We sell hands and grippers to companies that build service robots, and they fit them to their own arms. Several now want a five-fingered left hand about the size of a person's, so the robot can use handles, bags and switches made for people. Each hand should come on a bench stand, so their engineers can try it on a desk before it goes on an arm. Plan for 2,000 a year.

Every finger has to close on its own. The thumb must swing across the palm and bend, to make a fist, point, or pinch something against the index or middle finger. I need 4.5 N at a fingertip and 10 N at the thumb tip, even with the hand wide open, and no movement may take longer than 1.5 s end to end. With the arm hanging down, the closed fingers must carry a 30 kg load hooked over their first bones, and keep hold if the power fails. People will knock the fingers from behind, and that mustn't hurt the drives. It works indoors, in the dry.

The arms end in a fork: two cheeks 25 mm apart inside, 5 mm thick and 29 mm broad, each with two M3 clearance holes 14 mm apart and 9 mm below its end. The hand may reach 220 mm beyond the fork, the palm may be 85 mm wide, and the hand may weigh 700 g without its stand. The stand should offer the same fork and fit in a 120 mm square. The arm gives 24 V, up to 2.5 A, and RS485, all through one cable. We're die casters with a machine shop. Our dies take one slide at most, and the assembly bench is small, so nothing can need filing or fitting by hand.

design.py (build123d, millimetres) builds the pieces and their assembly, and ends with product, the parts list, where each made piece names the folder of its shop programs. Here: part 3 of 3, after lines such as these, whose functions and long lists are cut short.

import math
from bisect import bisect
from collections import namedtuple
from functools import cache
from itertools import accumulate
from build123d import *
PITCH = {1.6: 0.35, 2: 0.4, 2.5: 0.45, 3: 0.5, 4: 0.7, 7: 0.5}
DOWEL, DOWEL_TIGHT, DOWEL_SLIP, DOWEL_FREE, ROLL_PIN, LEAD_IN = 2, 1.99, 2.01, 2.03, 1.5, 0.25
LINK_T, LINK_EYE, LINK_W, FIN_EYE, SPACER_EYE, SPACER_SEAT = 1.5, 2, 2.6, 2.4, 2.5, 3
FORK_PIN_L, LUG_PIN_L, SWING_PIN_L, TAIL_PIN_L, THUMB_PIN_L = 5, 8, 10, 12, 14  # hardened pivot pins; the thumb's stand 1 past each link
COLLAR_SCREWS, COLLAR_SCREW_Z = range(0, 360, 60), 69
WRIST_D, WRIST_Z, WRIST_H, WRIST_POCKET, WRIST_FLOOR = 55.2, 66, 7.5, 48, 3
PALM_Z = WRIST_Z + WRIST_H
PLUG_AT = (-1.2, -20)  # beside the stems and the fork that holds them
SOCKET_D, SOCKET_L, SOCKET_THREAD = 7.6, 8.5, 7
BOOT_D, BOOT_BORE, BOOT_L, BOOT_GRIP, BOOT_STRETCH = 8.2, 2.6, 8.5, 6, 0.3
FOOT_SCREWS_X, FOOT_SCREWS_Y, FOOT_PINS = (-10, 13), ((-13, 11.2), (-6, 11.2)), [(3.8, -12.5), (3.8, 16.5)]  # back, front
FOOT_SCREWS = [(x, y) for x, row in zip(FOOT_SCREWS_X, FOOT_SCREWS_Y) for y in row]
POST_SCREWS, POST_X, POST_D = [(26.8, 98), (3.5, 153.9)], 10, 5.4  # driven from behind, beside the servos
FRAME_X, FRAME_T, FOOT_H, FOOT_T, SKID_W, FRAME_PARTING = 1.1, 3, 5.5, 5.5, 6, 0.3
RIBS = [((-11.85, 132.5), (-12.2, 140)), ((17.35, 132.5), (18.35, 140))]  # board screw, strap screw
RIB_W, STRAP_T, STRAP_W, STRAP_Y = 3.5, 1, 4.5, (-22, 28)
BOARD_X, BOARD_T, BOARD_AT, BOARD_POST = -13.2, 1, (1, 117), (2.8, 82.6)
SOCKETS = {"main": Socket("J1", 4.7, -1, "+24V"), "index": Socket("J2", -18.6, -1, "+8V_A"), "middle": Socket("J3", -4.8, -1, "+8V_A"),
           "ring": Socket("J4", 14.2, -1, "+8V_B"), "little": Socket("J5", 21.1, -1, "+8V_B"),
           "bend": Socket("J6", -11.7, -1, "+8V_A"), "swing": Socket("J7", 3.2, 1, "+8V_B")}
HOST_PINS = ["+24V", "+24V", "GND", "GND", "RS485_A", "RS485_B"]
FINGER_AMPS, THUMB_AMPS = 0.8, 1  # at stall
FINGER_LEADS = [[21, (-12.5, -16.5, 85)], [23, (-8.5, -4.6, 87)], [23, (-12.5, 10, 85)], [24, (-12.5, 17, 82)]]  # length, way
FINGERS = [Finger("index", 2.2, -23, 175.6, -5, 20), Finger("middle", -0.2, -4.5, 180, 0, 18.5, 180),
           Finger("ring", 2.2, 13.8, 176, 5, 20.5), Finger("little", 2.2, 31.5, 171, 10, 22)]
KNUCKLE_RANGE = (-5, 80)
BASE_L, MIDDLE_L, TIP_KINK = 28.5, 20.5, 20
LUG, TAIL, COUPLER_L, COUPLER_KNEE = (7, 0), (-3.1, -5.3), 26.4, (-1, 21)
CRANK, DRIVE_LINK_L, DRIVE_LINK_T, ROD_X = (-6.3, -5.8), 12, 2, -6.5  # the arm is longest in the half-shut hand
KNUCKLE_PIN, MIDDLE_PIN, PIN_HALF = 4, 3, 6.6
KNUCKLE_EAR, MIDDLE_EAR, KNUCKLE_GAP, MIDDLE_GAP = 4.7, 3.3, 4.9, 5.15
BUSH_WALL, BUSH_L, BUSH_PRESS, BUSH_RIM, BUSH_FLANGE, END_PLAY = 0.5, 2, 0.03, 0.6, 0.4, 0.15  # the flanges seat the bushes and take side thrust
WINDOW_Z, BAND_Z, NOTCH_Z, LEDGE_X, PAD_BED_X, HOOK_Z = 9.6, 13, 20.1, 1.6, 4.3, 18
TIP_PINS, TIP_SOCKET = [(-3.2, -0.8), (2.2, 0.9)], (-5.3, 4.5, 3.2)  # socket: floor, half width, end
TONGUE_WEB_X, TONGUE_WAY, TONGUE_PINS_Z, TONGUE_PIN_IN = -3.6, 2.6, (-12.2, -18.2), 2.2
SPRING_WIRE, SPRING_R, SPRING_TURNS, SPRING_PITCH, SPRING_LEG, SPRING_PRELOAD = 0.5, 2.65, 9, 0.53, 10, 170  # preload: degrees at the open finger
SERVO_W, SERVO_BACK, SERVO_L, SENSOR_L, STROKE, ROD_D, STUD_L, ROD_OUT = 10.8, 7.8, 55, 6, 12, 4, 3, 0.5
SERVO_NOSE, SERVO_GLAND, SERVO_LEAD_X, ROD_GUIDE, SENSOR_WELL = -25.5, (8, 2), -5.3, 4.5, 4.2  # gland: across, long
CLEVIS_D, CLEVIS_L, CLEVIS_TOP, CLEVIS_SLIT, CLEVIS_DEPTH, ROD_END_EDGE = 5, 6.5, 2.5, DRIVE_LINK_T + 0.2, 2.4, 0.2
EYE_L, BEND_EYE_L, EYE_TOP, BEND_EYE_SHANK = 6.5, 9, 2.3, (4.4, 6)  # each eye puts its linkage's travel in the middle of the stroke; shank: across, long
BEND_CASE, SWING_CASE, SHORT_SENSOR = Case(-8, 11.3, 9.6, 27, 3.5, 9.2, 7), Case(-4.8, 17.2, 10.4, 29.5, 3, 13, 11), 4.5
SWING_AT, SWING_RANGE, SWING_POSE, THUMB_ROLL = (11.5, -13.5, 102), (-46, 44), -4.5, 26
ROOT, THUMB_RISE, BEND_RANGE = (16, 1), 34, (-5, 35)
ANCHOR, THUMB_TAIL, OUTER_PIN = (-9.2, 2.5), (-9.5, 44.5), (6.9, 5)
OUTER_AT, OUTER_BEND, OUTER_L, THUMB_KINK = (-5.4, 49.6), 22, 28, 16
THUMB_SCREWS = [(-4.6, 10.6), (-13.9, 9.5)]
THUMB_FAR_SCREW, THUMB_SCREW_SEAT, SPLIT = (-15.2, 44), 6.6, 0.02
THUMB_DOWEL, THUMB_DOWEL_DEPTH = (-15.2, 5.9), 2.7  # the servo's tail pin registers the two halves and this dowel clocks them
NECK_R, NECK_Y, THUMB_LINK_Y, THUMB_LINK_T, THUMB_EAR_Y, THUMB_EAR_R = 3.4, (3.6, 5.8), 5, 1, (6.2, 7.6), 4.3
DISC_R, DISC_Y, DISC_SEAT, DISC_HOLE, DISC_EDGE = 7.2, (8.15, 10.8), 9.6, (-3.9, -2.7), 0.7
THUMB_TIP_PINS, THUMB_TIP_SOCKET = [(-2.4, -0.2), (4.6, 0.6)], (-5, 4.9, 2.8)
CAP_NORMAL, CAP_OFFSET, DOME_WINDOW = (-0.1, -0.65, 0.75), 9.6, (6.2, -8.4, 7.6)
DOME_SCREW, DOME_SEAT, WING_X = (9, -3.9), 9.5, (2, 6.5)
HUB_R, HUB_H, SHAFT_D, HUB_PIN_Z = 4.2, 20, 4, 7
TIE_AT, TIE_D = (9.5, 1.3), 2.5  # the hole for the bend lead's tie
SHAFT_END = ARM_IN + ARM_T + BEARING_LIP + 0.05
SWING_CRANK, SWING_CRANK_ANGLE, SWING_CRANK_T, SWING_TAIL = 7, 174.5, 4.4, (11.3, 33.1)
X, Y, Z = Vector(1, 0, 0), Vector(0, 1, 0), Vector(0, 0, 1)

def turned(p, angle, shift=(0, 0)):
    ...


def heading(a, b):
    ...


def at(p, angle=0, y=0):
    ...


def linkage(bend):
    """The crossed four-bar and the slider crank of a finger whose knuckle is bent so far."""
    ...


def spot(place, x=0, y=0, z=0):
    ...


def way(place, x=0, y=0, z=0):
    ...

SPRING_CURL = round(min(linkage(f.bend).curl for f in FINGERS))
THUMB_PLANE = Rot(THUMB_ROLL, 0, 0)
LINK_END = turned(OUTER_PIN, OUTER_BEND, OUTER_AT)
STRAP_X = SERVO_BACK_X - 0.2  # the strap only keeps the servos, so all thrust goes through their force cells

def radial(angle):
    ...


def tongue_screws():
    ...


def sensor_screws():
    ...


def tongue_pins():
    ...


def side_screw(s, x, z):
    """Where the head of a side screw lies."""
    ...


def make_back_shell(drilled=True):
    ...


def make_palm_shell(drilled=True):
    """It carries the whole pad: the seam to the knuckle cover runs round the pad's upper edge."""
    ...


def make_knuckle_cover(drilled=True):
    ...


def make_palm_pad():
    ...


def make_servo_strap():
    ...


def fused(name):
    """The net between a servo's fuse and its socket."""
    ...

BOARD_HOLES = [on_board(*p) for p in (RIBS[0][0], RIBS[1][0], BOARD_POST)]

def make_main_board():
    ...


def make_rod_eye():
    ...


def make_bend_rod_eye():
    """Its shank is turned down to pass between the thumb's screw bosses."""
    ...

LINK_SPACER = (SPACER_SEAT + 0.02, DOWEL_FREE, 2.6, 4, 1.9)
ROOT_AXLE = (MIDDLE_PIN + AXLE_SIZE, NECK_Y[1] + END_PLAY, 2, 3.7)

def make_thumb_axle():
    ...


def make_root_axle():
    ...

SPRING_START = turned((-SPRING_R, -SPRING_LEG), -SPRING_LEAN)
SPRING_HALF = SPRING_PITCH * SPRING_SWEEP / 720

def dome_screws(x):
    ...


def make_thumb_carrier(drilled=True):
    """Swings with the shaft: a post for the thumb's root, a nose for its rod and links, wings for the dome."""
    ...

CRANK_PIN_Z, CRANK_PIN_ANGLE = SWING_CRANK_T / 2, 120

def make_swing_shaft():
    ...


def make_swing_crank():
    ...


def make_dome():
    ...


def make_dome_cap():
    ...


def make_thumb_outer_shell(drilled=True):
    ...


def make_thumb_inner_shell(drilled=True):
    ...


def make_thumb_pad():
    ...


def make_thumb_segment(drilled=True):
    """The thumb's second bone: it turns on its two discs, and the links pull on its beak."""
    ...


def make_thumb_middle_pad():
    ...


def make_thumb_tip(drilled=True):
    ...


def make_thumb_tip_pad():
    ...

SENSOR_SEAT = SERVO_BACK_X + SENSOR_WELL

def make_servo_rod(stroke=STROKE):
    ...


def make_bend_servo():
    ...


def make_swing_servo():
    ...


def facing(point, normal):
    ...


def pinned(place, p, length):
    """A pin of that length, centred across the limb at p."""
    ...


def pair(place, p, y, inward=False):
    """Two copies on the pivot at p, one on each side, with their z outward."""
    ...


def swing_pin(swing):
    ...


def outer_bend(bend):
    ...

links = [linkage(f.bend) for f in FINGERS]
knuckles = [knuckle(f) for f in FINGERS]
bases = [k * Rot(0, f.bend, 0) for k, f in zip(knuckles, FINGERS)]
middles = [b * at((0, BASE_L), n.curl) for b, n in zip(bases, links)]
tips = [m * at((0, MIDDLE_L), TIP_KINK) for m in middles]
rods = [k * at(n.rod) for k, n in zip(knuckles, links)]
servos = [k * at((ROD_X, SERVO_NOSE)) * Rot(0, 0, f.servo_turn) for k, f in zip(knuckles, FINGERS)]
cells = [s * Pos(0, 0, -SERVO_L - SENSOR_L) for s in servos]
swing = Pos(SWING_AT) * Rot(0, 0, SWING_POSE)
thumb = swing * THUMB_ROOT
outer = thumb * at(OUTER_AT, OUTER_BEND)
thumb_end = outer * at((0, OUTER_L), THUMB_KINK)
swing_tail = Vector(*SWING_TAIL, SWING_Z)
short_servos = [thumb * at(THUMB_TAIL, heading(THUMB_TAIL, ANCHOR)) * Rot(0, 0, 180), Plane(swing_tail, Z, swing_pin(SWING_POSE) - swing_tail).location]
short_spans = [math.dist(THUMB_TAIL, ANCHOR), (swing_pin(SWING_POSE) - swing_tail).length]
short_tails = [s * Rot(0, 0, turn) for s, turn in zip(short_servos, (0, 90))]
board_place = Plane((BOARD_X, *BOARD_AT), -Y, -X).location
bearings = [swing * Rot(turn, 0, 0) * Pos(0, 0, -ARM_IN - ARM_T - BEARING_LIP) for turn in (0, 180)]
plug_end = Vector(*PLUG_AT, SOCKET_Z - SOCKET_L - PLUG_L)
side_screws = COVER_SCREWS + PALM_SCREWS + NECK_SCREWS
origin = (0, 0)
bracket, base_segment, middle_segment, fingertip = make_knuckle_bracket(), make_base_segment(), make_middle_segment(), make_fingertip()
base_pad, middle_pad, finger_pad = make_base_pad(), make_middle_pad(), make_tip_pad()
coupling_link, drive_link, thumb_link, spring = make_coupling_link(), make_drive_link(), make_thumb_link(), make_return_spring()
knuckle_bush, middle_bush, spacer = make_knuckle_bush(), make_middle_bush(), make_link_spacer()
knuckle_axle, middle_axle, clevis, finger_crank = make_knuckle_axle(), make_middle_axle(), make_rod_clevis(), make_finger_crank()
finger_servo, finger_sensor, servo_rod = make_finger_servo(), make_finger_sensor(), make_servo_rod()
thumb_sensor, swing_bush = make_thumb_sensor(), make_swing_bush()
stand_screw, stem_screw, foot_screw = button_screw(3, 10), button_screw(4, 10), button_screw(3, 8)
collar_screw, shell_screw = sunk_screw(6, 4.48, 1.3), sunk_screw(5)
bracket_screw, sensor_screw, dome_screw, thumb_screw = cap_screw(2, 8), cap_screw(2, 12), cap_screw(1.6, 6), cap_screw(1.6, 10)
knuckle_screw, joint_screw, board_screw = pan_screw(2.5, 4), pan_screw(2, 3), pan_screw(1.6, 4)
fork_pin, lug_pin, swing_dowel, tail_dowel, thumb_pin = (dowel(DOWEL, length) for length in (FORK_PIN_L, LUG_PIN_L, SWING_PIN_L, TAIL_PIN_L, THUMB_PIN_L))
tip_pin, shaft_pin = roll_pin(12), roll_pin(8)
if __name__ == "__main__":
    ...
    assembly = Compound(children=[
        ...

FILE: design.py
        *[facing((x, y, PALM_Z - WRIST_FLOOR), -Z) * foot_screw for x, y in FOOT_SCREWS],  # Foot screw
        *[Pos(x, y, PALM_Z - TONGUE_PIN_IN) * fork_pin for x, y in FOOT_PINS],  # Foot pin
        *[facing(p - X * TONGUE_PIN_IN, X) * fork_pin for p in tongue_pins()],  # Bracket pin
        Location() * make_back_shell(),  # Back shell-1
        Location() * make_palm_shell(),  # Palm shell-1
        Location() * make_knuckle_cover(),  # Knuckle cover-1
        Location() * make_palm_pad(),  # Palm pad-1
        *[facing(side_screw(s, x, z), Y * s) * shell_screw for s, x, z in side_screws],  # Shell screw
        *[facing((FRAME_X, *p), -X) * sensor_screw for p in POST_SCREWS],  # Palm screw
        Plane((STRAP_X - STRAP_T, 0, RIBS[0][1][1]), Y, X).location * make_servo_strap(),  # Servo strap-1
        board_place * make_main_board(),  # Main board-1
        *[facing((STRAP_X - STRAP_T, *strap), -X) * board_screw for _, strap in RIBS],  # Board screw
        *[board_place * Pos(u, v, BOARD_T) * board_screw for u, v in BOARD_HOLES],  # Board screw
        *[k * bracket for k in knuckles],  # Knuckle bracket
        *[p * Rot(0, -90, 0) * bracket_screw for p in tongue_screws()],  # Bracket screw
        *[b * base_segment for b in bases],  # Base segment
        *[b * base_pad for b in bases],  # Base pad
        *[m * middle_segment for m in middles],  # Middle segment
        *[m * middle_pad for m in middles],  # Middle pad
        *[t * fingertip for t in tips],  # Fingertip
        *[t * finger_pad for t in tips],  # Tip pad
        *[pinned(t, p, 12) * tip_pin for t in tips for p in TIP_PINS],  # Tip pin
        *[p * knuckle_bush for k in knuckles for p in pair(k, origin, KNUCKLE_GAP - END_PLAY, True)],  # Knuckle bush
        *[p * middle_bush for b in bases for p in pair(b, (0, BASE_L), MIDDLE_GAP - END_PLAY, True)],  # Middle bush
        *[pinned(b, origin, 0) * knuckle_axle for b in bases],  # Knuckle axle
        *[pinned(m, origin, 0) * middle_axle for m in middles],  # Middle axle
        *[p * knuckle_screw for b in bases for p in pair(b, origin, PIN_HALF)],  # Knuckle screw
        *[p * joint_screw for m in middles for p in pair(m, origin, PIN_HALF)],  # Joint screw
        *[b * at((0, BASE_L), (n.curl - SPRING_CURL) / 2) * spring for b, n in zip(bases, links)],  # Return spring
        *[pinned(k * at(LUG, heading(LUG, n.tail)), origin, LINK_T) * coupling_link for k, n in zip(knuckles, links)],  # Coupling link
        *[pinned(k, LUG, 8) * lug_pin for k in knuckles],  # Lug pin
        *[p * spacer for k in knuckles for p in pair(k, LUG, LINK_T / 2 + LINK_SPACER[-1], True)],  # Link spacer
        *[pinned(k * at(n.rod, heading(n.rod, n.crank)), origin, DRIVE_LINK_T) * drive_link for k, n in zip(knuckles, links)],  # Drive link
        *[b * finger_crank for b in bases],  # Finger crank
        *[pinned(m, TAIL, 5) * fork_pin for m in middles],  # Fork pin

        *[pinned(b, CRANK, 5) * fork_pin for b in bases],  # Fork pin
        *[pinned(r, origin, 5) * fork_pin for r in rods],  # Fork pin
        *[r * clevis for r in rods],  # Rod clevis
        *[r * Pos(0, 0, -CLEVIS_L) * servo_rod for r in rods],  # Finger servo rod
        *[s * finger_servo for s in servos],  # Finger servo
        *[c * finger_sensor for c in cells],  # Finger force sensor
        *[facing((SENSOR_SEAT, p.Y, p.Z), -X) * sensor_screw for p in sensor_screws()],  # Sensor screw
        *[b * swing_bush for b in bearings],  # Swing bush
        swing * make_swing_shaft(),  # Swing shaft-1
        swing * make_thumb_carrier(),  # Thumb carrier-1
        swing * Pos(0, 0, SHAFT_END) * Rot(0, 0, SWING_CRANK_ANGLE) * make_swing_crank(),  # Swing crank-1
        pinned(swing, (0, HUB_PIN_Z), 8) * shaft_pin,  # Shaft pin-1
        pinned(swing * Rot(0, 0, SWING_CRANK_ANGLE + CRANK_PIN_ANGLE - 90), (0, SHAFT_END + CRANK_PIN_Z), 8) * shaft_pin,  # Shaft pin-2
        Pos(swing_pin(SWING_POSE) - Z * 7) * swing_dowel,  # Swing pin-1
        Pos(swing_tail - Z * 5) * swing_dowel,  # Swing pin-2
        swing * make_dome(),  # Dome-1
        swing * make_dome_cap(),  # Dome cap-1
        *[swing * facing(p, X) * dome_screw for p in dome_screws(DOME_SEAT)],  # Dome screw
        short_servos[0] * make_bend_servo(),  # Bend servo-1
        short_tails[0] * thumb_sensor,  # Bend force sensor-1
        short_tails[0] * Pos(0, 0, short_spans[0] - BEND_EYE_L) * make_servo_rod(BEND_CASE.stroke),  # Bend servo rod-1
        short_servos[1] * make_swing_servo(),  # Swing servo-1
        short_tails[1] * thumb_sensor,  # Swing force sensor-1
        short_tails[1] * Pos(0, 0, short_spans[1] - EYE_L) * make_servo_rod(SWING_CASE.stroke),  # Swing servo rod-1
        short_tails[0] * Pos(0, 0, short_spans[0]) * make_bend_rod_eye(),  # Bend rod eye-1
        short_tails[1] * Pos(0, 0, short_spans[1]) * make_rod_eye(),  # Rod eye-1
        thumb * make_thumb_outer_shell(),  # Thumb outer shell-1
        thumb * make_thumb_inner_shell(),  # Thumb inner shell-1
        thumb * make_thumb_pad(),  # Thumb pad-1
        *[pair(thumb, p, THUMB_SCREW_SEAT)[1] * thumb_screw for p in THUMB_SCREWS],  # Thumb screw
        pair(thumb, THUMB_FAR_SCREW, THUMB_SCREW_SEAT)[0] * thumb_screw,  # Thumb screw-3
        pinned(thumb, THUMB_DOWEL, 5) * fork_pin,  # Thumb dowel-1
        *[p * middle_bush for p in pair(thumb, origin, NECK_Y[0] - BUSH_FLANGE)],  # Middle bush
        pinned(thumb, origin, 0) * make_root_axle(),  # Root axle-1
        *[p * joint_screw for p in pair(thumb, origin, ROOT_AXLE[1])],  # Joint screw
        *[pinned(thumb, p, THUMB_PIN_L) * thumb_pin for p in (ANCHOR, LINK_END)],  # Thumb pin
        pinned(thumb, THUMB_TAIL, TAIL_PIN_L) * tail_dowel,  # Tail pin-1
        *[pinned(thumb * Pos(0, s * (THUMB_LINK_Y + THUMB_LINK_T / 2), 0), origin, THUMB_LINK_T) * thumb_link for s in (-1, 1)],  # Thumb link
        *[p * knuckle_bush for p in pair(thumb, OUTER_AT, DISC_Y[0] - END_PLAY, True)],  # Knuckle bush
        outer * make_thumb_segment(),  # Thumb segment-1
        outer * make_thumb_middle_pad(),  # Thumb middle pad-1
        pinned(outer, origin, 0) * make_thumb_axle(),  # Thumb axle-1
        *[p * knuckle_screw for p in pair(outer, origin, DISC_SEAT)],  # Knuckle screw
        thumb_end * make_thumb_tip(),  # Thumb tip-1
        thumb_end * make_thumb_tip_pad(),  # Thumb tip pad-1
        *[pinned(thumb_end, p, 12) * tip_pin for p in THUMB_TIP_PINS],  # Tip pin
    ])

    def made(material, finish, *names, **more):
        return {name: {"folder": name.lower().replace(" ", "_"), "material": material, "finish": finish, **more} for name in names}

    def male(d, z0, z1):
        return [{"male": True, "d": d, "pitch": PITCH[d], "from": [0, 0, z0], "to": [0, 0, z1]}]

    # All are built to order: sizes and ratings are estimates. The finger unit is the 70 N, 18 mm/s servo with a reducer 1.5 times as slow, 2 more stroke, and the
    # thumb units' screw, nut, thrust bearing and force cell: 250 N at rest is 56 MPa in the M3 steel screw and 14 MPa on the flanks of its brass nut
    LONG_SERVO = f"micro linear servo actuator with force sensor, {STROKE} mm stroke, 105 N, holds 250 N, 12 mm/s, 8 V 0.8 A (coreless motor, planetary reducer, self-locking lead screw)"
    BEND_SERVO, SWING_SERVO = (f"folded micro linear servo actuator with force sensor, {case.stroke} mm stroke, 200 N, holds 250 N, 8 mm/s, 8 V 1 A (coreless motor, gears, self-locking lead screw)"
                               for case in (BEND_CASE, SWING_CASE))
    CONNECTOR = "push-pull connector, size 00, 6 contacts of 1.5 A, keyed: socket M7x0.5 and cable plug"
    SATIN, PEARL, GRIP = "#b4b4ba paint", "#d4d4d2 paint", "#26282b rubber"
    pieces = {
        **made("aluminium A380", SATIN, "Back shell", "Palm shell", "Knuckle cover"),
        **made("aluminium A380", PEARL, "Knuckle bracket", "Base segment", "Middle segment", "Fingertip", "Thumb outer shell", "Thumb inner shell", "Thumb segment", "Thumb tip"),
        **made("aluminium A380", "aluminium", "Frame"),
        **made("zinc", "chrome", "Thumb carrier"),
        **made("silicone", GRIP, "Palm pad", "Base pad", "Middle pad", "Tip pad", "Thumb pad", "Thumb middle pad", "Thumb tip pad"),
        **made("ABS", "chrome", "Dome", "Dome cap"),
        **made("aluminium 6061-T6", "aluminium", "Collar", "Wrist base", "Wrist stem", "Stand plate"),
        **made("aluminium 7075-T6", "aluminium", "Swing crank"),
        **made("sintered steel", "blackened steel", "Finger crank"),
        **made("stainless steel 304", "stainless steel", "Servo strap"),
        **made("stainless spring steel 301", "stainless steel", "Coupling link", "Thumb link"),
        **made("stainless steel 420", "stainless steel", "Swing shaft"),
        **made("stainless steel 303", "stainless steel", "Knuckle axle", "Middle axle", "Thumb axle", "Root axle"),
        **made("brass C360", "brass", "Rod clevis", "Rod eye", "Bend rod eye", "Link spacer"),
        **made("phosphor bronze", "bronze", "Knuckle bush", "Middle bush", "Swing bush", "Drive link"),
        **made("spring steel", "zinc steel", "Return spring", flexible=True),
        **made("PETG", "#ee1c2e plastic", "Pedestal"),
        **made("PETG", "black plastic", "Stand base"),
        **made("FR4", "green", "Main board"),
        "Finger servo": {"bought": LONG_SERVO, "finish": "black plastic", "grams": 19},
        "Finger force sensor": {"bought": LONG_SERVO, "finish": "aluminium", "grams": 2},
        "Finger servo rod": {"bought": LONG_SERVO, "finish": "steel", "grams": 2, "threads": male(3, 0, STUD_L)},
        "Bend servo": {"bought": BEND_SERVO, "finish": "black plastic", "grams": 18},
        "Bend force sensor": {"bought": BEND_SERVO, "finish": "steel", "grams": 1},
        "Bend servo rod": {"bought": BEND_SERVO, "finish": "steel", "grams": 1.4, "threads": male(3, 0, STUD_L)},
        "Swing servo": {"bought": SWING_SERVO, "finish": "black plastic", "grams": 21},
        "Swing force sensor": {"bought": SWING_SERVO, "finish": "steel", "grams": 1},
        "Swing servo rod": {"bought": SWING_SERVO, "finish": "steel", "grams": 2, "threads": male(3, 0, STUD_L)},
        "Wrist socket": {"bought": CONNECTOR, "finish": "chrome", "grams": 2, "threads": male(SOCKET_THREAD, 0, WRIST_FLOOR - 0.1)},
        "Wrist plug": {"bought": CONNECTOR, "finish": "blackened steel", "grams": 3},
        "Cable boot": {"bought": "bend relief boot for a size 00 push-pull plug", "finish": "black rubber", "material": "rubber", "grams": 0.5},
        "Tip pin": {"bought": "spring pin ISO 8752 1.5x12", "finish": "blackened steel", "material": "spring steel", "grams": 0.1},
        "Shaft pin": {"bought": "spring pin ISO 8752 1.5x8", "finish": "blackened steel", "material": "spring steel", "grams": 0.07},
        "Shell screw": {"bought": "countersunk cross screw ISO 7046 M2x5 A2", "finish": "stainless steel", "grams": 0.13, "threads": male(2, -0.9, -5)},
        **{name: {"bought": f"hardened dowel pin ISO 8734 {DOWEL}x{length}", "finish": "steel", "material": "bearing steel 100Cr6", "grams": round(0.025 * length, 2)}
           for name, length in {"Fork pin": FORK_PIN_L, "Lug pin": LUG_PIN_L, "Swing pin": SWING_PIN_L, "Tail pin": TAIL_PIN_L, "Thumb pin": THUMB_PIN_L}.items()},
        "Insert": {"bought": "INSERT M3x4"},
        **{name: {"bought": size, "finish": "stainless steel"} for name, size in {
            "Stand screw": "ISO7380 M3x10", "Cheek screw": "ISO7380 M3x10", "Stem screw": "ISO7380 M4x10", "Foot screw": "ISO7380 M3x8",
            "Collar screw": "ISO10642 M2x6", "Bracket screw": "ISO4762 M2x8", "Sensor screw": "ISO4762 M2x12", "Dome screw": "ISO4762 M1.6x6",
            "Thumb screw": "ISO4762 M1.6x10", "Knuckle screw": "ISO7045 M2.5x4", "Joint screw": "ISO7045 M2x3", "Board screw": "ISO7045 M1.6x4",
            "Palm screw": "ISO4762 M2x12", "Foot pin": "ISO2338 2x5", "Bracket pin": "ISO2338 2x5", "Thumb dowel": "ISO2338 2x5"}.items()},
    }

    def copies(name, *numbers):
        return [f"{name}-{n}" for n in numbers]

    def put(names, along=None, travel=30):
        step = {"put": [names] if isinstance(names, str) else names}
        return step if along is None else {**step, "from": list(along), "travel": travel}

    def both_sides(names, along, travel=12):
        return [put(name, along * s, travel) for name, s in zip(names, (-1, 1))]

    def joint(name, on, moves, point, axis, ends=None, zero=0, kind="hinge"):
        limits = {"range": sorted(round(end - zero, 2) for end in ends)} if ends else {}
        return {"name": name, "type": kind, "on": on, "moves": moves, "at": list(point), "axis": list(axis), **limits}

    def loop(a, b, point, axis):
        return {"between": [a, b], "at": list(point), "axis": list(axis)}

    # Fingers: the rod turns the crank by the drive link; the crank pushes the base segment shut and the spring opens it; the crossed coupling link curls the end
    bodies = {"palm": ["Frame-1"]}
    joins, joints, loops, stops, springs, drives, tools, finger_steps = ([] for _ in range(8))
    for n, (f, k, b, m, t, now) in enumerate(zip(FINGERS, knuckles, bases, middles, tips, links), 1):
        one = lambda name: f"{name}-{n}"
        two = lambda name: copies(name, 2 * n - 1, 2 * n)
        tail_pin, crank_pin, rod_pin = copies("Fork pin", n, n + 4, n + 8)
        base, end, coupler, crank, link, rod = (f"{f.name} {part}" for part in ("base", "end", "coupling link", "crank", "drive link", "rod"))
        axis, ends = way(k, y=1), [linkage(a) for a in KNUCKLE_RANGE]
        bodies |= {base: [one("Base segment"), one("Base pad"), one("Knuckle axle"), *two("Knuckle screw"), *two("Middle bush"), one("Return spring")], crank: [one("Finger crank"), crank_pin],
                   end: [one("Middle segment"), one("Middle pad"), one("Fingertip"), one("Tip pad"), *two("Tip pin"), one("Middle axle"), *two("Joint screw"), tail_pin],
                   coupler: [one("Coupling link"), *two("Link spacer")], link: [one("Drive link")], rod: [one("Finger servo rod"), one("Rod clevis"), rod_pin]}
        joins += [[one(pad), one(segment), "glue"] for pad, segment in (("Base pad", "Base segment"), ("Middle pad", "Middle segment"), ("Tip pad", "Fingertip"))]
        joins += [[copy, one(seat), "press"] for seat, held in (
            ("Knuckle bracket", [*two("Knuckle bush"), one("Lug pin")]), ("Base segment", [*two("Middle bush"), one("Knuckle axle")]), ("Finger crank", [crank_pin]), ("Coupling link", two("Link spacer")),
            ("Middle segment", [*two("Tip pin"), one("Middle axle"), tail_pin]), ("Fingertip", two("Tip pin")), ("Rod clevis", [rod_pin])) for copy in held]
        on_dog = {"after": {f"{f.name} fold": 0}}
        knocked = {"after": {f"{f.name} stroke": 0}, "holds_by": "load"}  # a push from behind folds the finger off its dog, at most until its tip lies on the palm pad
        joints += [joint(f"{f.name} knuckle", "palm", base, k.position, axis, KNUCKLE_RANGE, f.bend) | on_dog,
                   joint(f"{f.name} curl", base, end, m.position, axis, [e.curl for e in ends], now.curl),
                   joint(f"{f.name} lug pin", "palm", coupler, (k * at(LUG)).position, axis),
                   joint(f"{f.name} fold", base, crank, k.position, -axis, (f.bend, KNUCKLE_RANGE[1]), f.bend) | knocked,
                   joint(f"{f.name} crank pin", crank, link, (b * at(CRANK)).position, axis),
                   joint(f"{f.name} stroke", "palm", rod, (k * at((ROD_X, SERVO_NOSE))).position, way(k, z=1), [e.rod[1] for e in ends], now.rod[1], "slide")]
        loops += [loop(coupler, end, (m * at(TAIL)).position, axis), loop(rod, link, (k * at(now.rod)).position, axis)]
        stops.append({"joint": f"{f.name} knuckle", "at": KNUCKLE_RANGE[0] - f.bend, "between": [one("Base segment"), one("Knuckle bracket")]})
        stops.append({"joint": f"{f.name} fold", "at": 0, "between": [one("Finger crank"), one("Base segment")]})
        springs.append({"copy": one("Return spring"), "from": [base, spot(b, SPRING_START[0], -SPRING_HALF, BASE_L + SPRING_START[1])], "to": [end, spot(m, -SPRING_R, SPRING_HALF, SPRING_LEG)]})
        # 105 N on an arm of 5.4 mm open, 8.7 at 35 degrees and 6.7 shut, over 11.5 of the 12 mm stroke; with curl and spring that is 5.4 N at the open tip and more when bent.
        # The brake is the self-locking screw
        drives.append({"joint": f"{f.name} knuckle", "by": [one("Finger servo"), one("Finger servo rod")], "rated": 0.55, "peak": 0.89, "speed": 88, "brake": True})
        tools.append({"on": one("Fingertip"), "at": spot(t, 0, 0, 14), "payload_kg": 0.45})
        finger_steps += [
            {"group": end, "steps": [put(one("Middle segment")), put(one("Fingertip"), way(t, z=1), 15), put(two("Tip pin"), axis, 16),
                                     put(one("Coupling link"), way(m, z=-1), 12), put(tail_pin, axis, 12), put(one("Return spring"), way(m, x=1), 15),
                                     put(one("Middle pad"), way(m, x=1), 10), put(one("Tip pad"), way(t, x=1), 12)]},
            {"group": f"{f.name} finger", "steps": [put(one("Base segment")), *both_sides(two("Middle bush"), axis),
                                                    {"put": [f"@{end}"], "turn": {"at": m.position, "axis": axis, "angle": 3}, "path": [way(b, x, 0, z) for x, z in ((-1, 3), (-2.8, 4.5), (-7, 30))]},
                                                    put(one("Middle axle"), axis, 16), *both_sides(two("Joint screw"), axis), put(one("Base pad"), way(b, x=1), 10),
                                                    *({"put": [name], "path": [axis * s, way(k, x=10)]} for name, s in zip(two("Link spacer"), (-1, 1)))]},
            {"group": crank, "steps": [put(one("Finger crank")), put(one("Drive link"), way(k, z=-1), 12), put(crank_pin, axis, 12)]},
            {"group": f"{f.name} drive", "steps": [put([one("Finger servo"), one("Finger force sensor"), one("Finger servo rod")]), put(one("Rod clevis"), way(k, z=1), 8)]},
            {"group": f"{f.name} module", "steps": [put(one("Knuckle bracket")), *both_sides(two("Knuckle bush"), axis), put(f"@{crank}", way(k, z=1), 25), put(f"@{f.name} finger", way(k, z=1), 30),
                                                    put(one("Knuckle axle"), axis, 16), *both_sides(two("Knuckle screw"), axis), put(one("Lug pin"), axis, 14),
                                                    put(f"@{f.name} drive", way(k, z=-1), 15), put(rod_pin, axis, 12)]}]

    # Thumb: one servo swings the carrier by its crank, the other pushes the first segment off the carrier's nose
    axis, lead_out = way(thumb, y=1), way(short_servos[1], z=1)
    bodies |= {"thumb carrier": ["Thumb carrier-1", "Swing shaft-1", "Swing crank-1", *copies("Shaft pin", 1, 2), "Swing pin-1", "Root axle-1", *copies("Joint screw", 9, 10),
                                 "Dome-1", "Dome cap-1", *copies("Dome screw", 1, 2), "Thumb pin-1"],
               "thumb base": ["Thumb outer shell-1", "Thumb inner shell-1", "Thumb pad-1", *copies("Thumb screw", 1, 2, 3), "Tail pin-1", "Thumb dowel-1",
                              *copies("Middle bush", 9, 10), *copies("Knuckle bush", 9, 10)],
               "thumb end": ["Thumb segment-1", "Thumb middle pad-1", "Thumb axle-1", *copies("Knuckle screw", 9, 10), "Thumb tip-1", "Thumb tip pad-1", *copies("Tip pin", 9, 10), "Thumb pin-2"],
               "inner thumb link": ["Thumb link-1"], "outer thumb link": ["Thumb link-2"],
               "bend servo": ["Bend servo-1", "Bend force sensor-1"], "bend rod": ["Bend servo rod-1", "Bend rod eye-1"],
               "swing servo": ["Swing servo-1", "Swing force sensor-1"], "swing rod": ["Swing servo rod-1", "Rod eye-1"]}
    # The inserts are melted in, and spring pins grip by their own spring
    joins += [[copy, seat, "press"] for seat, held in (
        ("Stand base-1", copies("Insert", 1, 2, 3, 4)), ("Swing shaft-1", copies("Shaft pin", 1, 2)), ("Wrist plug-1", ["Cable boot-1"]),
        ("Frame-1", [*copies("Swing bush", 1, 2), "Swing pin-2", *copies("Foot pin", 1, 2), *copies("Bracket pin", *range(1, 9))]),
        ("Thumb carrier-1", ["Shaft pin-1", "Thumb pin-1", "Root axle-1"]), ("Swing crank-1", ["Shaft pin-2", "Swing pin-1"]),
        ("Thumb inner shell-1", ["Knuckle bush-9", "Middle bush-9", "Tail pin-1", "Thumb dowel-1"]), ("Thumb outer shell-1", ["Knuckle bush-10", "Middle bush-10"]),
        ("Thumb segment-1", ["Thumb pin-2", "Thumb axle-1", *copies("Tip pin", 9, 10)]), ("Thumb tip-1", copies("Tip pin", 9, 10))) for copy in held]
    joins += [[f"{a}-1", f"{b}-1", "glue"] for a, b in (("Palm pad", "Palm shell"), ("Dome cap", "Dome"), ("Thumb pad", "Thumb outer shell"), ("Thumb pad", "Thumb inner shell"),
                                                        ("Thumb middle pad", "Thumb segment"), ("Thumb tip pad", "Thumb tip"))]  # pads: primer and silicone adhesive
    anchor, link_end = (thumb * at(ANCHOR)).position, (thumb * at(LINK_END)).position
    joints += [joint("thumb swing", "palm", "thumb carrier", SWING_AT, Z, SWING_RANGE, SWING_POSE),
               joint("thumb bend", "thumb carrier", "thumb base", thumb.position, axis, BEND_RANGE),
               joint("thumb curl", "thumb base", "thumb end", outer.position, axis, [outer_bend(a) for a in BEND_RANGE], OUTER_BEND),
               joint("inner link pin", "thumb carrier", "inner thumb link", anchor - axis * THUMB_LINK_Y, axis),
               joint("outer link pin", "thumb carrier", "outer thumb link", anchor + axis * THUMB_LINK_Y, axis),
               joint("bend tail pin", "thumb base", "bend servo", short_servos[0].position, axis),
               joint("bend stroke", "bend servo", "bend rod", spot(short_servos[0], z=BEND_CASE.length), way(short_servos[0], z=1),
                     [math.dist(THUMB_TAIL, turned(ANCHOR, -a)) for a in BEND_RANGE], short_spans[0], "slide"),
               joint("swing tail pin", "palm", "swing servo", swing_tail, Z),
               joint("swing stroke", "swing servo", "swing rod", spot(short_servos[1], z=SWING_CASE.length), lead_out,
                     [(swing_pin(a) - swing_tail).length for a in SWING_RANGE], short_spans[1], "slide")]
    loops += [loop("inner thumb link", "thumb end", link_end - axis * THUMB_LINK_Y, axis), loop("outer thumb link", "thumb end", link_end + axis * THUMB_LINK_Y, axis),
              loop("bend rod", "thumb carrier", anchor, axis), loop("swing rod", "thumb carrier", swing_pin(SWING_POSE), Z)]
    # 200 N on an arm of 8.9 to 9.5 mm (bend: 11.6 N at the open tip, with the coupled curl) and of 4.9 to 7 mm (swing); the brakes are the self-locking screws
    drives += [{"joint": "thumb bend", "by": ["Bend servo-1", "Bend servo rod-1"], "rated": 1.78, "peak": 1.9, "speed": 49, "brake": True},
               {"joint": "thumb swing", "by": ["Swing servo-1", "Swing servo rod-1"], "rated": 0.98, "peak": 1.4, "speed": 72, "brake": True}]
    tools.append({"on": "Thumb tip-1", "at": spot(thumb_end, 0, 0, 14), "payload_kg": 1})

    # Screws in metal and the rod ends go in with threadlocker; forks are pressed over a shim in their slot, and all pivots are greased
    lift = swing * Rot(18, 0, 0)  # the palm shell is threaded down over the thumb and rolled into place
    over_thumb = {"turn": {"at": spot(lift, 8.5, 0, 64), "axis": way(lift, y=-1), "angle": 70}, "path": [[15, -10, 25], [45, -40, 60]]}
    order = [
        *finger_steps,
        {"group": "bend drive", "steps": [put(["Bend servo-1", "Bend force sensor-1", "Bend servo rod-1"]), put("Bend rod eye-1", way(short_servos[0], z=1), 8)]},
        {"group": "swing drive", "steps": [put(["Swing servo-1", "Swing force sensor-1", "Swing servo rod-1"]), put("Rod eye-1", lead_out, 8),
                                           put("Swing crank-1", -Z, 8), put("Swing pin-1", Z, 12)]},
        *({"group": f"{half} half", "steps": [put(f"Thumb {half} shell-1"), put(f"Knuckle bush-{n}", axis * s, 8), put(f"Middle bush-{n}", axis * -s, 8)]}
          for half, n, s in (("inner", 9, -1), ("outer", 10, 1))),
        {"group": "thumb", "steps": [
            put("@inner half"), put(["Tail pin-1", "Thumb dowel-1"], axis, 12), put("Thumb link-1", axis, 12), put("@bend drive", axis, 15), put("Thumb link-2", axis, 10),
            put("@outer half", axis, 15), put(copies("Thumb screw", 1, 2), axis, 16), put("Thumb screw-3", -axis, 16),
            put("Thumb segment-1", way(outer * Rot(0, 15, 0), z=1), 20), put("Thumb axle-1", axis, 22), *both_sides(copies("Knuckle screw", 9, 10), axis), put("Thumb pin-2", axis, 18),
            put("Thumb tip-1", way(thumb_end, z=1), 15), put(copies("Tip pin", 9, 10), axis, 16),
            put("Thumb pad-1", way(thumb, x=1), 16), put("Thumb middle pad-1", way(outer, x=1), 10), put("Thumb tip pad-1", way(thumb_end, x=1), 14)]},
        # On the bench, with the dome open behind and its cap off, the thumb's lead is threaded through and tied to the carrier
        {"group": "thumb module", "steps": [
            put("Thumb carrier-1"), put("Dome-1", way(swing, x=1), 30), put(copies("Dome screw", 1, 2), way(swing, x=1), 15),
            put("@thumb", way(thumb, z=1), 25), put("Root axle-1", axis, 18), *both_sides(copies("Joint screw", 9, 10), axis), put("Thumb pin-1", axis, 18),
            put("Dome cap-1", CAP_NORMAL, 10)]},
        {"group": "wrist", "steps": [put("Wrist base-1"), put("Wrist socket-1", -Z, 10)]},
        {"group": "hand", "steps": [
            put("Frame-1"), put("Swing bush-1", -Z, 16), put("Swing bush-2", Z, 20), put(copies("Foot pin", 1, 2), -Z, 8), put(copies("Bracket pin", *range(1, 9)), -X, 8),
            put("@thumb module", X, 20), put("Swing shaft-1", -Z, 55), put("Shaft pin-1", way(swing, y=-1), 20),
            {"put": ["@swing drive"], "turn": {"at": SWING_AT, "axis": Z, "angle": -50}, "path": [[0, 0, 5], [10, 10, 0], [10, 20, 0]]},
            put("Shaft pin-2", radial(SWING_POSE + SWING_CRANK_ANGLE + CRANK_PIN_ANGLE), 15), put("Swing pin-2", Z, 12),
            *(step for n, f in enumerate(FINGERS, 1) for step in (put(f"@{f.name} module", -X, 70), put([*copies("Bracket screw", 2 * n - 1, 2 * n), f"Sensor screw-{n}"], -X, 20))),
            put("Servo strap-1", -X, 10), put(copies("Board screw", 1, 2), -X, 10), put("Main board-1", -X, 10), put(copies("Board screw", 3, 4, 5), -X, 10),
            put("Knuckle cover-1", X, 25), {"put": ["Palm shell-1"], **over_thumb}, put(copies("Palm screw", 1, 2), -X, 30), put("Palm pad-1", X, 6),
            put("@wrist", -Z, 10), put(copies("Foot screw", 1, 2, 3, 4), -Z, 15),
            put("Back shell-1", -X, 45), *(put([f"Shell screw-{n}" for n, p in enumerate(side_screws, 1) if p[0] == s], Y * s, 10) for s in (-1, 1))]},
        # The collar stays on its stand or arm; the closed, tested hand is plugged in, dropped into it and held by the six collar screws
        {"group": "plug", "steps": [put("Wrist plug-1"), put("Cable boot-1", -Z, 10)]},
        {"group": "plugged hand", "steps": [put("@hand"), put("@plug", -Z, 10)]},
        put("Stand base-1"), put(copies("Insert", 1, 2, 3, 4), Z, 8), put("Stand plate-1", Z, 10), put("Pedestal-1", Z, 10), put(copies("Stand screw", 1, 2, 3, 4), Z, 15),
        put(copies("Wrist stem", 1, 2), Z, 40), put(copies("Cheek screw", 1, 2), -X, 15), put(copies("Cheek screw", 3, 4), X, 15),
        put("Collar-1", Z, 25), put(copies("Stem screw", 1, 2, 3, 4), Z, 25), put("@plugged hand", Z, 45),
        *(put(f"Collar screw-{n}", radial(a), 10) for n, a in enumerate(COLLAR_SCREWS, 1))]

    def servo_lead(name, servo, place, amps, run):
        """A servo's three-wire lead; place: where it leaves the servo, z outward."""
        wires = enumerate((("GND", "black", amps), (fused(name), "red", amps), ("BUS", "white", 0.01)), 1)
        return {"name": f"{name.title()} lead", "after": "Main board-1", "runs": [["servo", *run, "board"]],
                "ends": {"servo": {"on": servo, "by": "lead", "at": place.position, "out": way(place, z=1), "row": way(place, y=1), "pitch": 0.85},
                         "board": {"board": "Main board-1", "ref": SOCKETS[name].ref, "after": "Main board-1", "keyed": "any socket will do: the servos answer by address"}},
                "wires": [[net, f"servo.{pin}", f"board.{pin}", f"AWG30 silicone {colour}", load] for pin, (net, colour, load) in wires]}

    def host_wires(a, b, kind):
        cores = zip(HOST_PINS, ("red", "red", "black", "black", "yellow", "green"), (1, 1, 1, 1, 0.05, 0.05))
        return [[net, f"{a}.{pin}", f"{b}.{pin}", f"AWG28 {kind} {colour}", amps] for pin, (net, colour, amps) in enumerate(cores, 1)]

    # Rails: 24 V 2 A from the host, through the wrist connector to J1, a 2 A fuse, a transistor that blocks a reversed supply and a surge diode;
    # 8 V A (converter U1, 3 A) for index, middle and thumb bend; 8 V B (U2, 3 A) for ring, little and thumb swing, each servo behind a 1 A fuse;
    # 3.3 V 30 mA (U3) for controller U4 and RS485 transceiver U5.
    # Each servo holds its own H-bridge, position track and force cell, and answers on the one-wire bus of its lead, J2 to J7.
    # There are no brakes or fans: the lead screws lock themselves. The host's stop button cuts the 24 V, and with it every drive.
    short_leads = [s * Pos(case.lead, 0, SHORT_SENSOR + case.length) for s, case in zip(short_servos, (BEND_CASE, SWING_CASE))]
    contacts = Vector(*PLUG_AT, PALM_Z - 0.1)
    harnesses = [servo_lead(f.name, f"Finger force sensor-{n}", cell * Pos(SERVO_LEAD_X, 0, 0) * Rot(0, 180, 0), FINGER_AMPS, run)
                 for n, (f, cell, run) in enumerate(zip(FINGERS, cells, FINGER_LEADS), 1)]
    harnesses += [
        servo_lead("swing", "Swing servo-1", short_leads[1], THUMB_AMPS, [46, (6.2, -5.5, 143.5), (5.6, 0, 147.5), (0, 3.2, 148), (-12, 3.2, 146)]),
        # Sleeved, and tied to carrier and frame: one stretch takes the bend, and a loop round the hub the swing
        {**servo_lead("bend", "Bend servo-1", short_leads[0], THUMB_AMPS, []), "after": "@thumb",
         "holds": {"carrier": {"tie": "Thumb carrier-1", "at": spot(swing * THUMB_PLANE, TIE_AT[0], -1.5, 5.7), "along": way(swing, x=-1)},
                   "frame": {"tie": "Frame-1", "at": (-3, BOARD_POST[0] - 3.3, BOARD_POST[1] + 1.2), "along": -X, "after": "Shaft pin-1"}},
         "runs": [{"via": ["servo", 20, spot(swing * THUMB_PLANE, 17, 0, 5.8), "carrier", 51, spot(swing, 1.5, -8.5, 4), (5.6, -17, 100), (5.6, -6, 90), "frame",
                           30, (-9, -3, 83.5), (-14, -10, 86), "board"], "cover": "sleeve"}]},
        {"name": "Wrist lead", "after": "Wrist socket-1",
         "ends": {"socket": {"on": "Wrist socket-1", "by": "solder", "at": contacts, "out": Z, "pins": {str(n): contacts + radial(60 * n) * 1.2 for n in range(1, 7)}},
                  "board": {"board": "Main board-1", "ref": SOCKETS["main"].ref, "after": "Main board-1"}},
         "runs": [{"via": ["socket", 52, (-4, -19, 80.5), (-12, -13, 80.5), (-18, -4, 80.5), (-18.5, 3.5, 86), "board"], "cover": "twisted"}],
         "wires": host_wires("socket", "board", "PTFE")},
        {"name": "Main lead", "after": "Cable boot-1",
         "ends": {"plug": {"on": "Wrist socket-1", "drawn": "Wrist plug-1", "by": "push-pull 6", "amps": 1.5, "at": plug_end, "out": -Z},
                  "host": {"by": "open", "at": (-62, 60, 2), "out": -Y}},
         "holds": {"boot": {"by": "Cable boot-1", "at": plug_end - Z * (BOOT_L - 2), "along": -Z}, "sleeve": {"at": (-16, -30, 24), "along": (-1, 0.1, 0.15)}},
         "runs": [{"via": ["plug", BOOT_L - 2, "boot", 27, (-4.5, -25, 25), "sleeve"], "cover": "twisted"},
                  {"via": ["sleeve", 125, (-30, -24, 28), (-40, -14, 28), (-50, -3, 24), (-55, 8, 14), (-60, 30, 2), "host"], "cover": "sleeve"}],
         "wires": host_wires("plug", "host", "silicone")}]

    def gesture(seconds, swing_to, bend_to, *knuckles_to):
        move = {f"{f.name} knuckle": a - f.bend for f, a in zip(FINGERS, knuckles_to)} | {f"{f.name} fold": 0 for f in FINGERS}
        return {"move": {**move, "thumb swing": swing_to - SWING_POSE, "thumb bend": bend_to}, "seconds": seconds}

    product = {
        "name": "Five-finger linkage hand on its show stand",
        "yearly": 2000,
        "pieces": pieces, "bodies": bodies, "joins": joins, "joints": joints, "loops": loops, "springs": springs, "stops": stops,
        "drives": drives, "tools": tools, "harnesses": harnesses, "order": order,
        "show": [gesture(0.9, -46, -5, -5, -5, -5, -5), gesture(1, -20, 30, 78, 78, 78, 78), gesture(0.9, 20, 5, 0, 0, 78, 78),
                 gesture(0.8, 44, 0, 10, 10, 10, 10), gesture(1, 44, 21.5, 44, 48, 15, 10), gesture(0.4, 44, 21.5, 34, 15, 5, 0),
                 gesture(0.5, 44, 26, 40.4, 15, 5, 0),
                 gesture(1, SWING_POSE, 0, *(f.bend for f in FINGERS))],
        # Mass: the hand with its collar and stems, and the stand.
        "spec": {"grams": 651 + 238, "volts": 24,
                 "loads": [*({"on": f"Base segment-{n}", "newtons": 75, "way": way(b, x=-1), "at": spot(b, PAD_BED_X, 0, HOOK_Z)} for n, b in enumerate(bases, 1)),
                           {"on": "Fingertip-1", "newtons": 4.5, "way": way(tips[0], x=-1), "at": spot(tips[0], -2, 0, 16)},
                           {"on": "Thumb tip-1", "newtons": 10, "way": way(thumb_end, x=-1), "at": spot(thumb_end, -2, 0, 18)}]},
    }
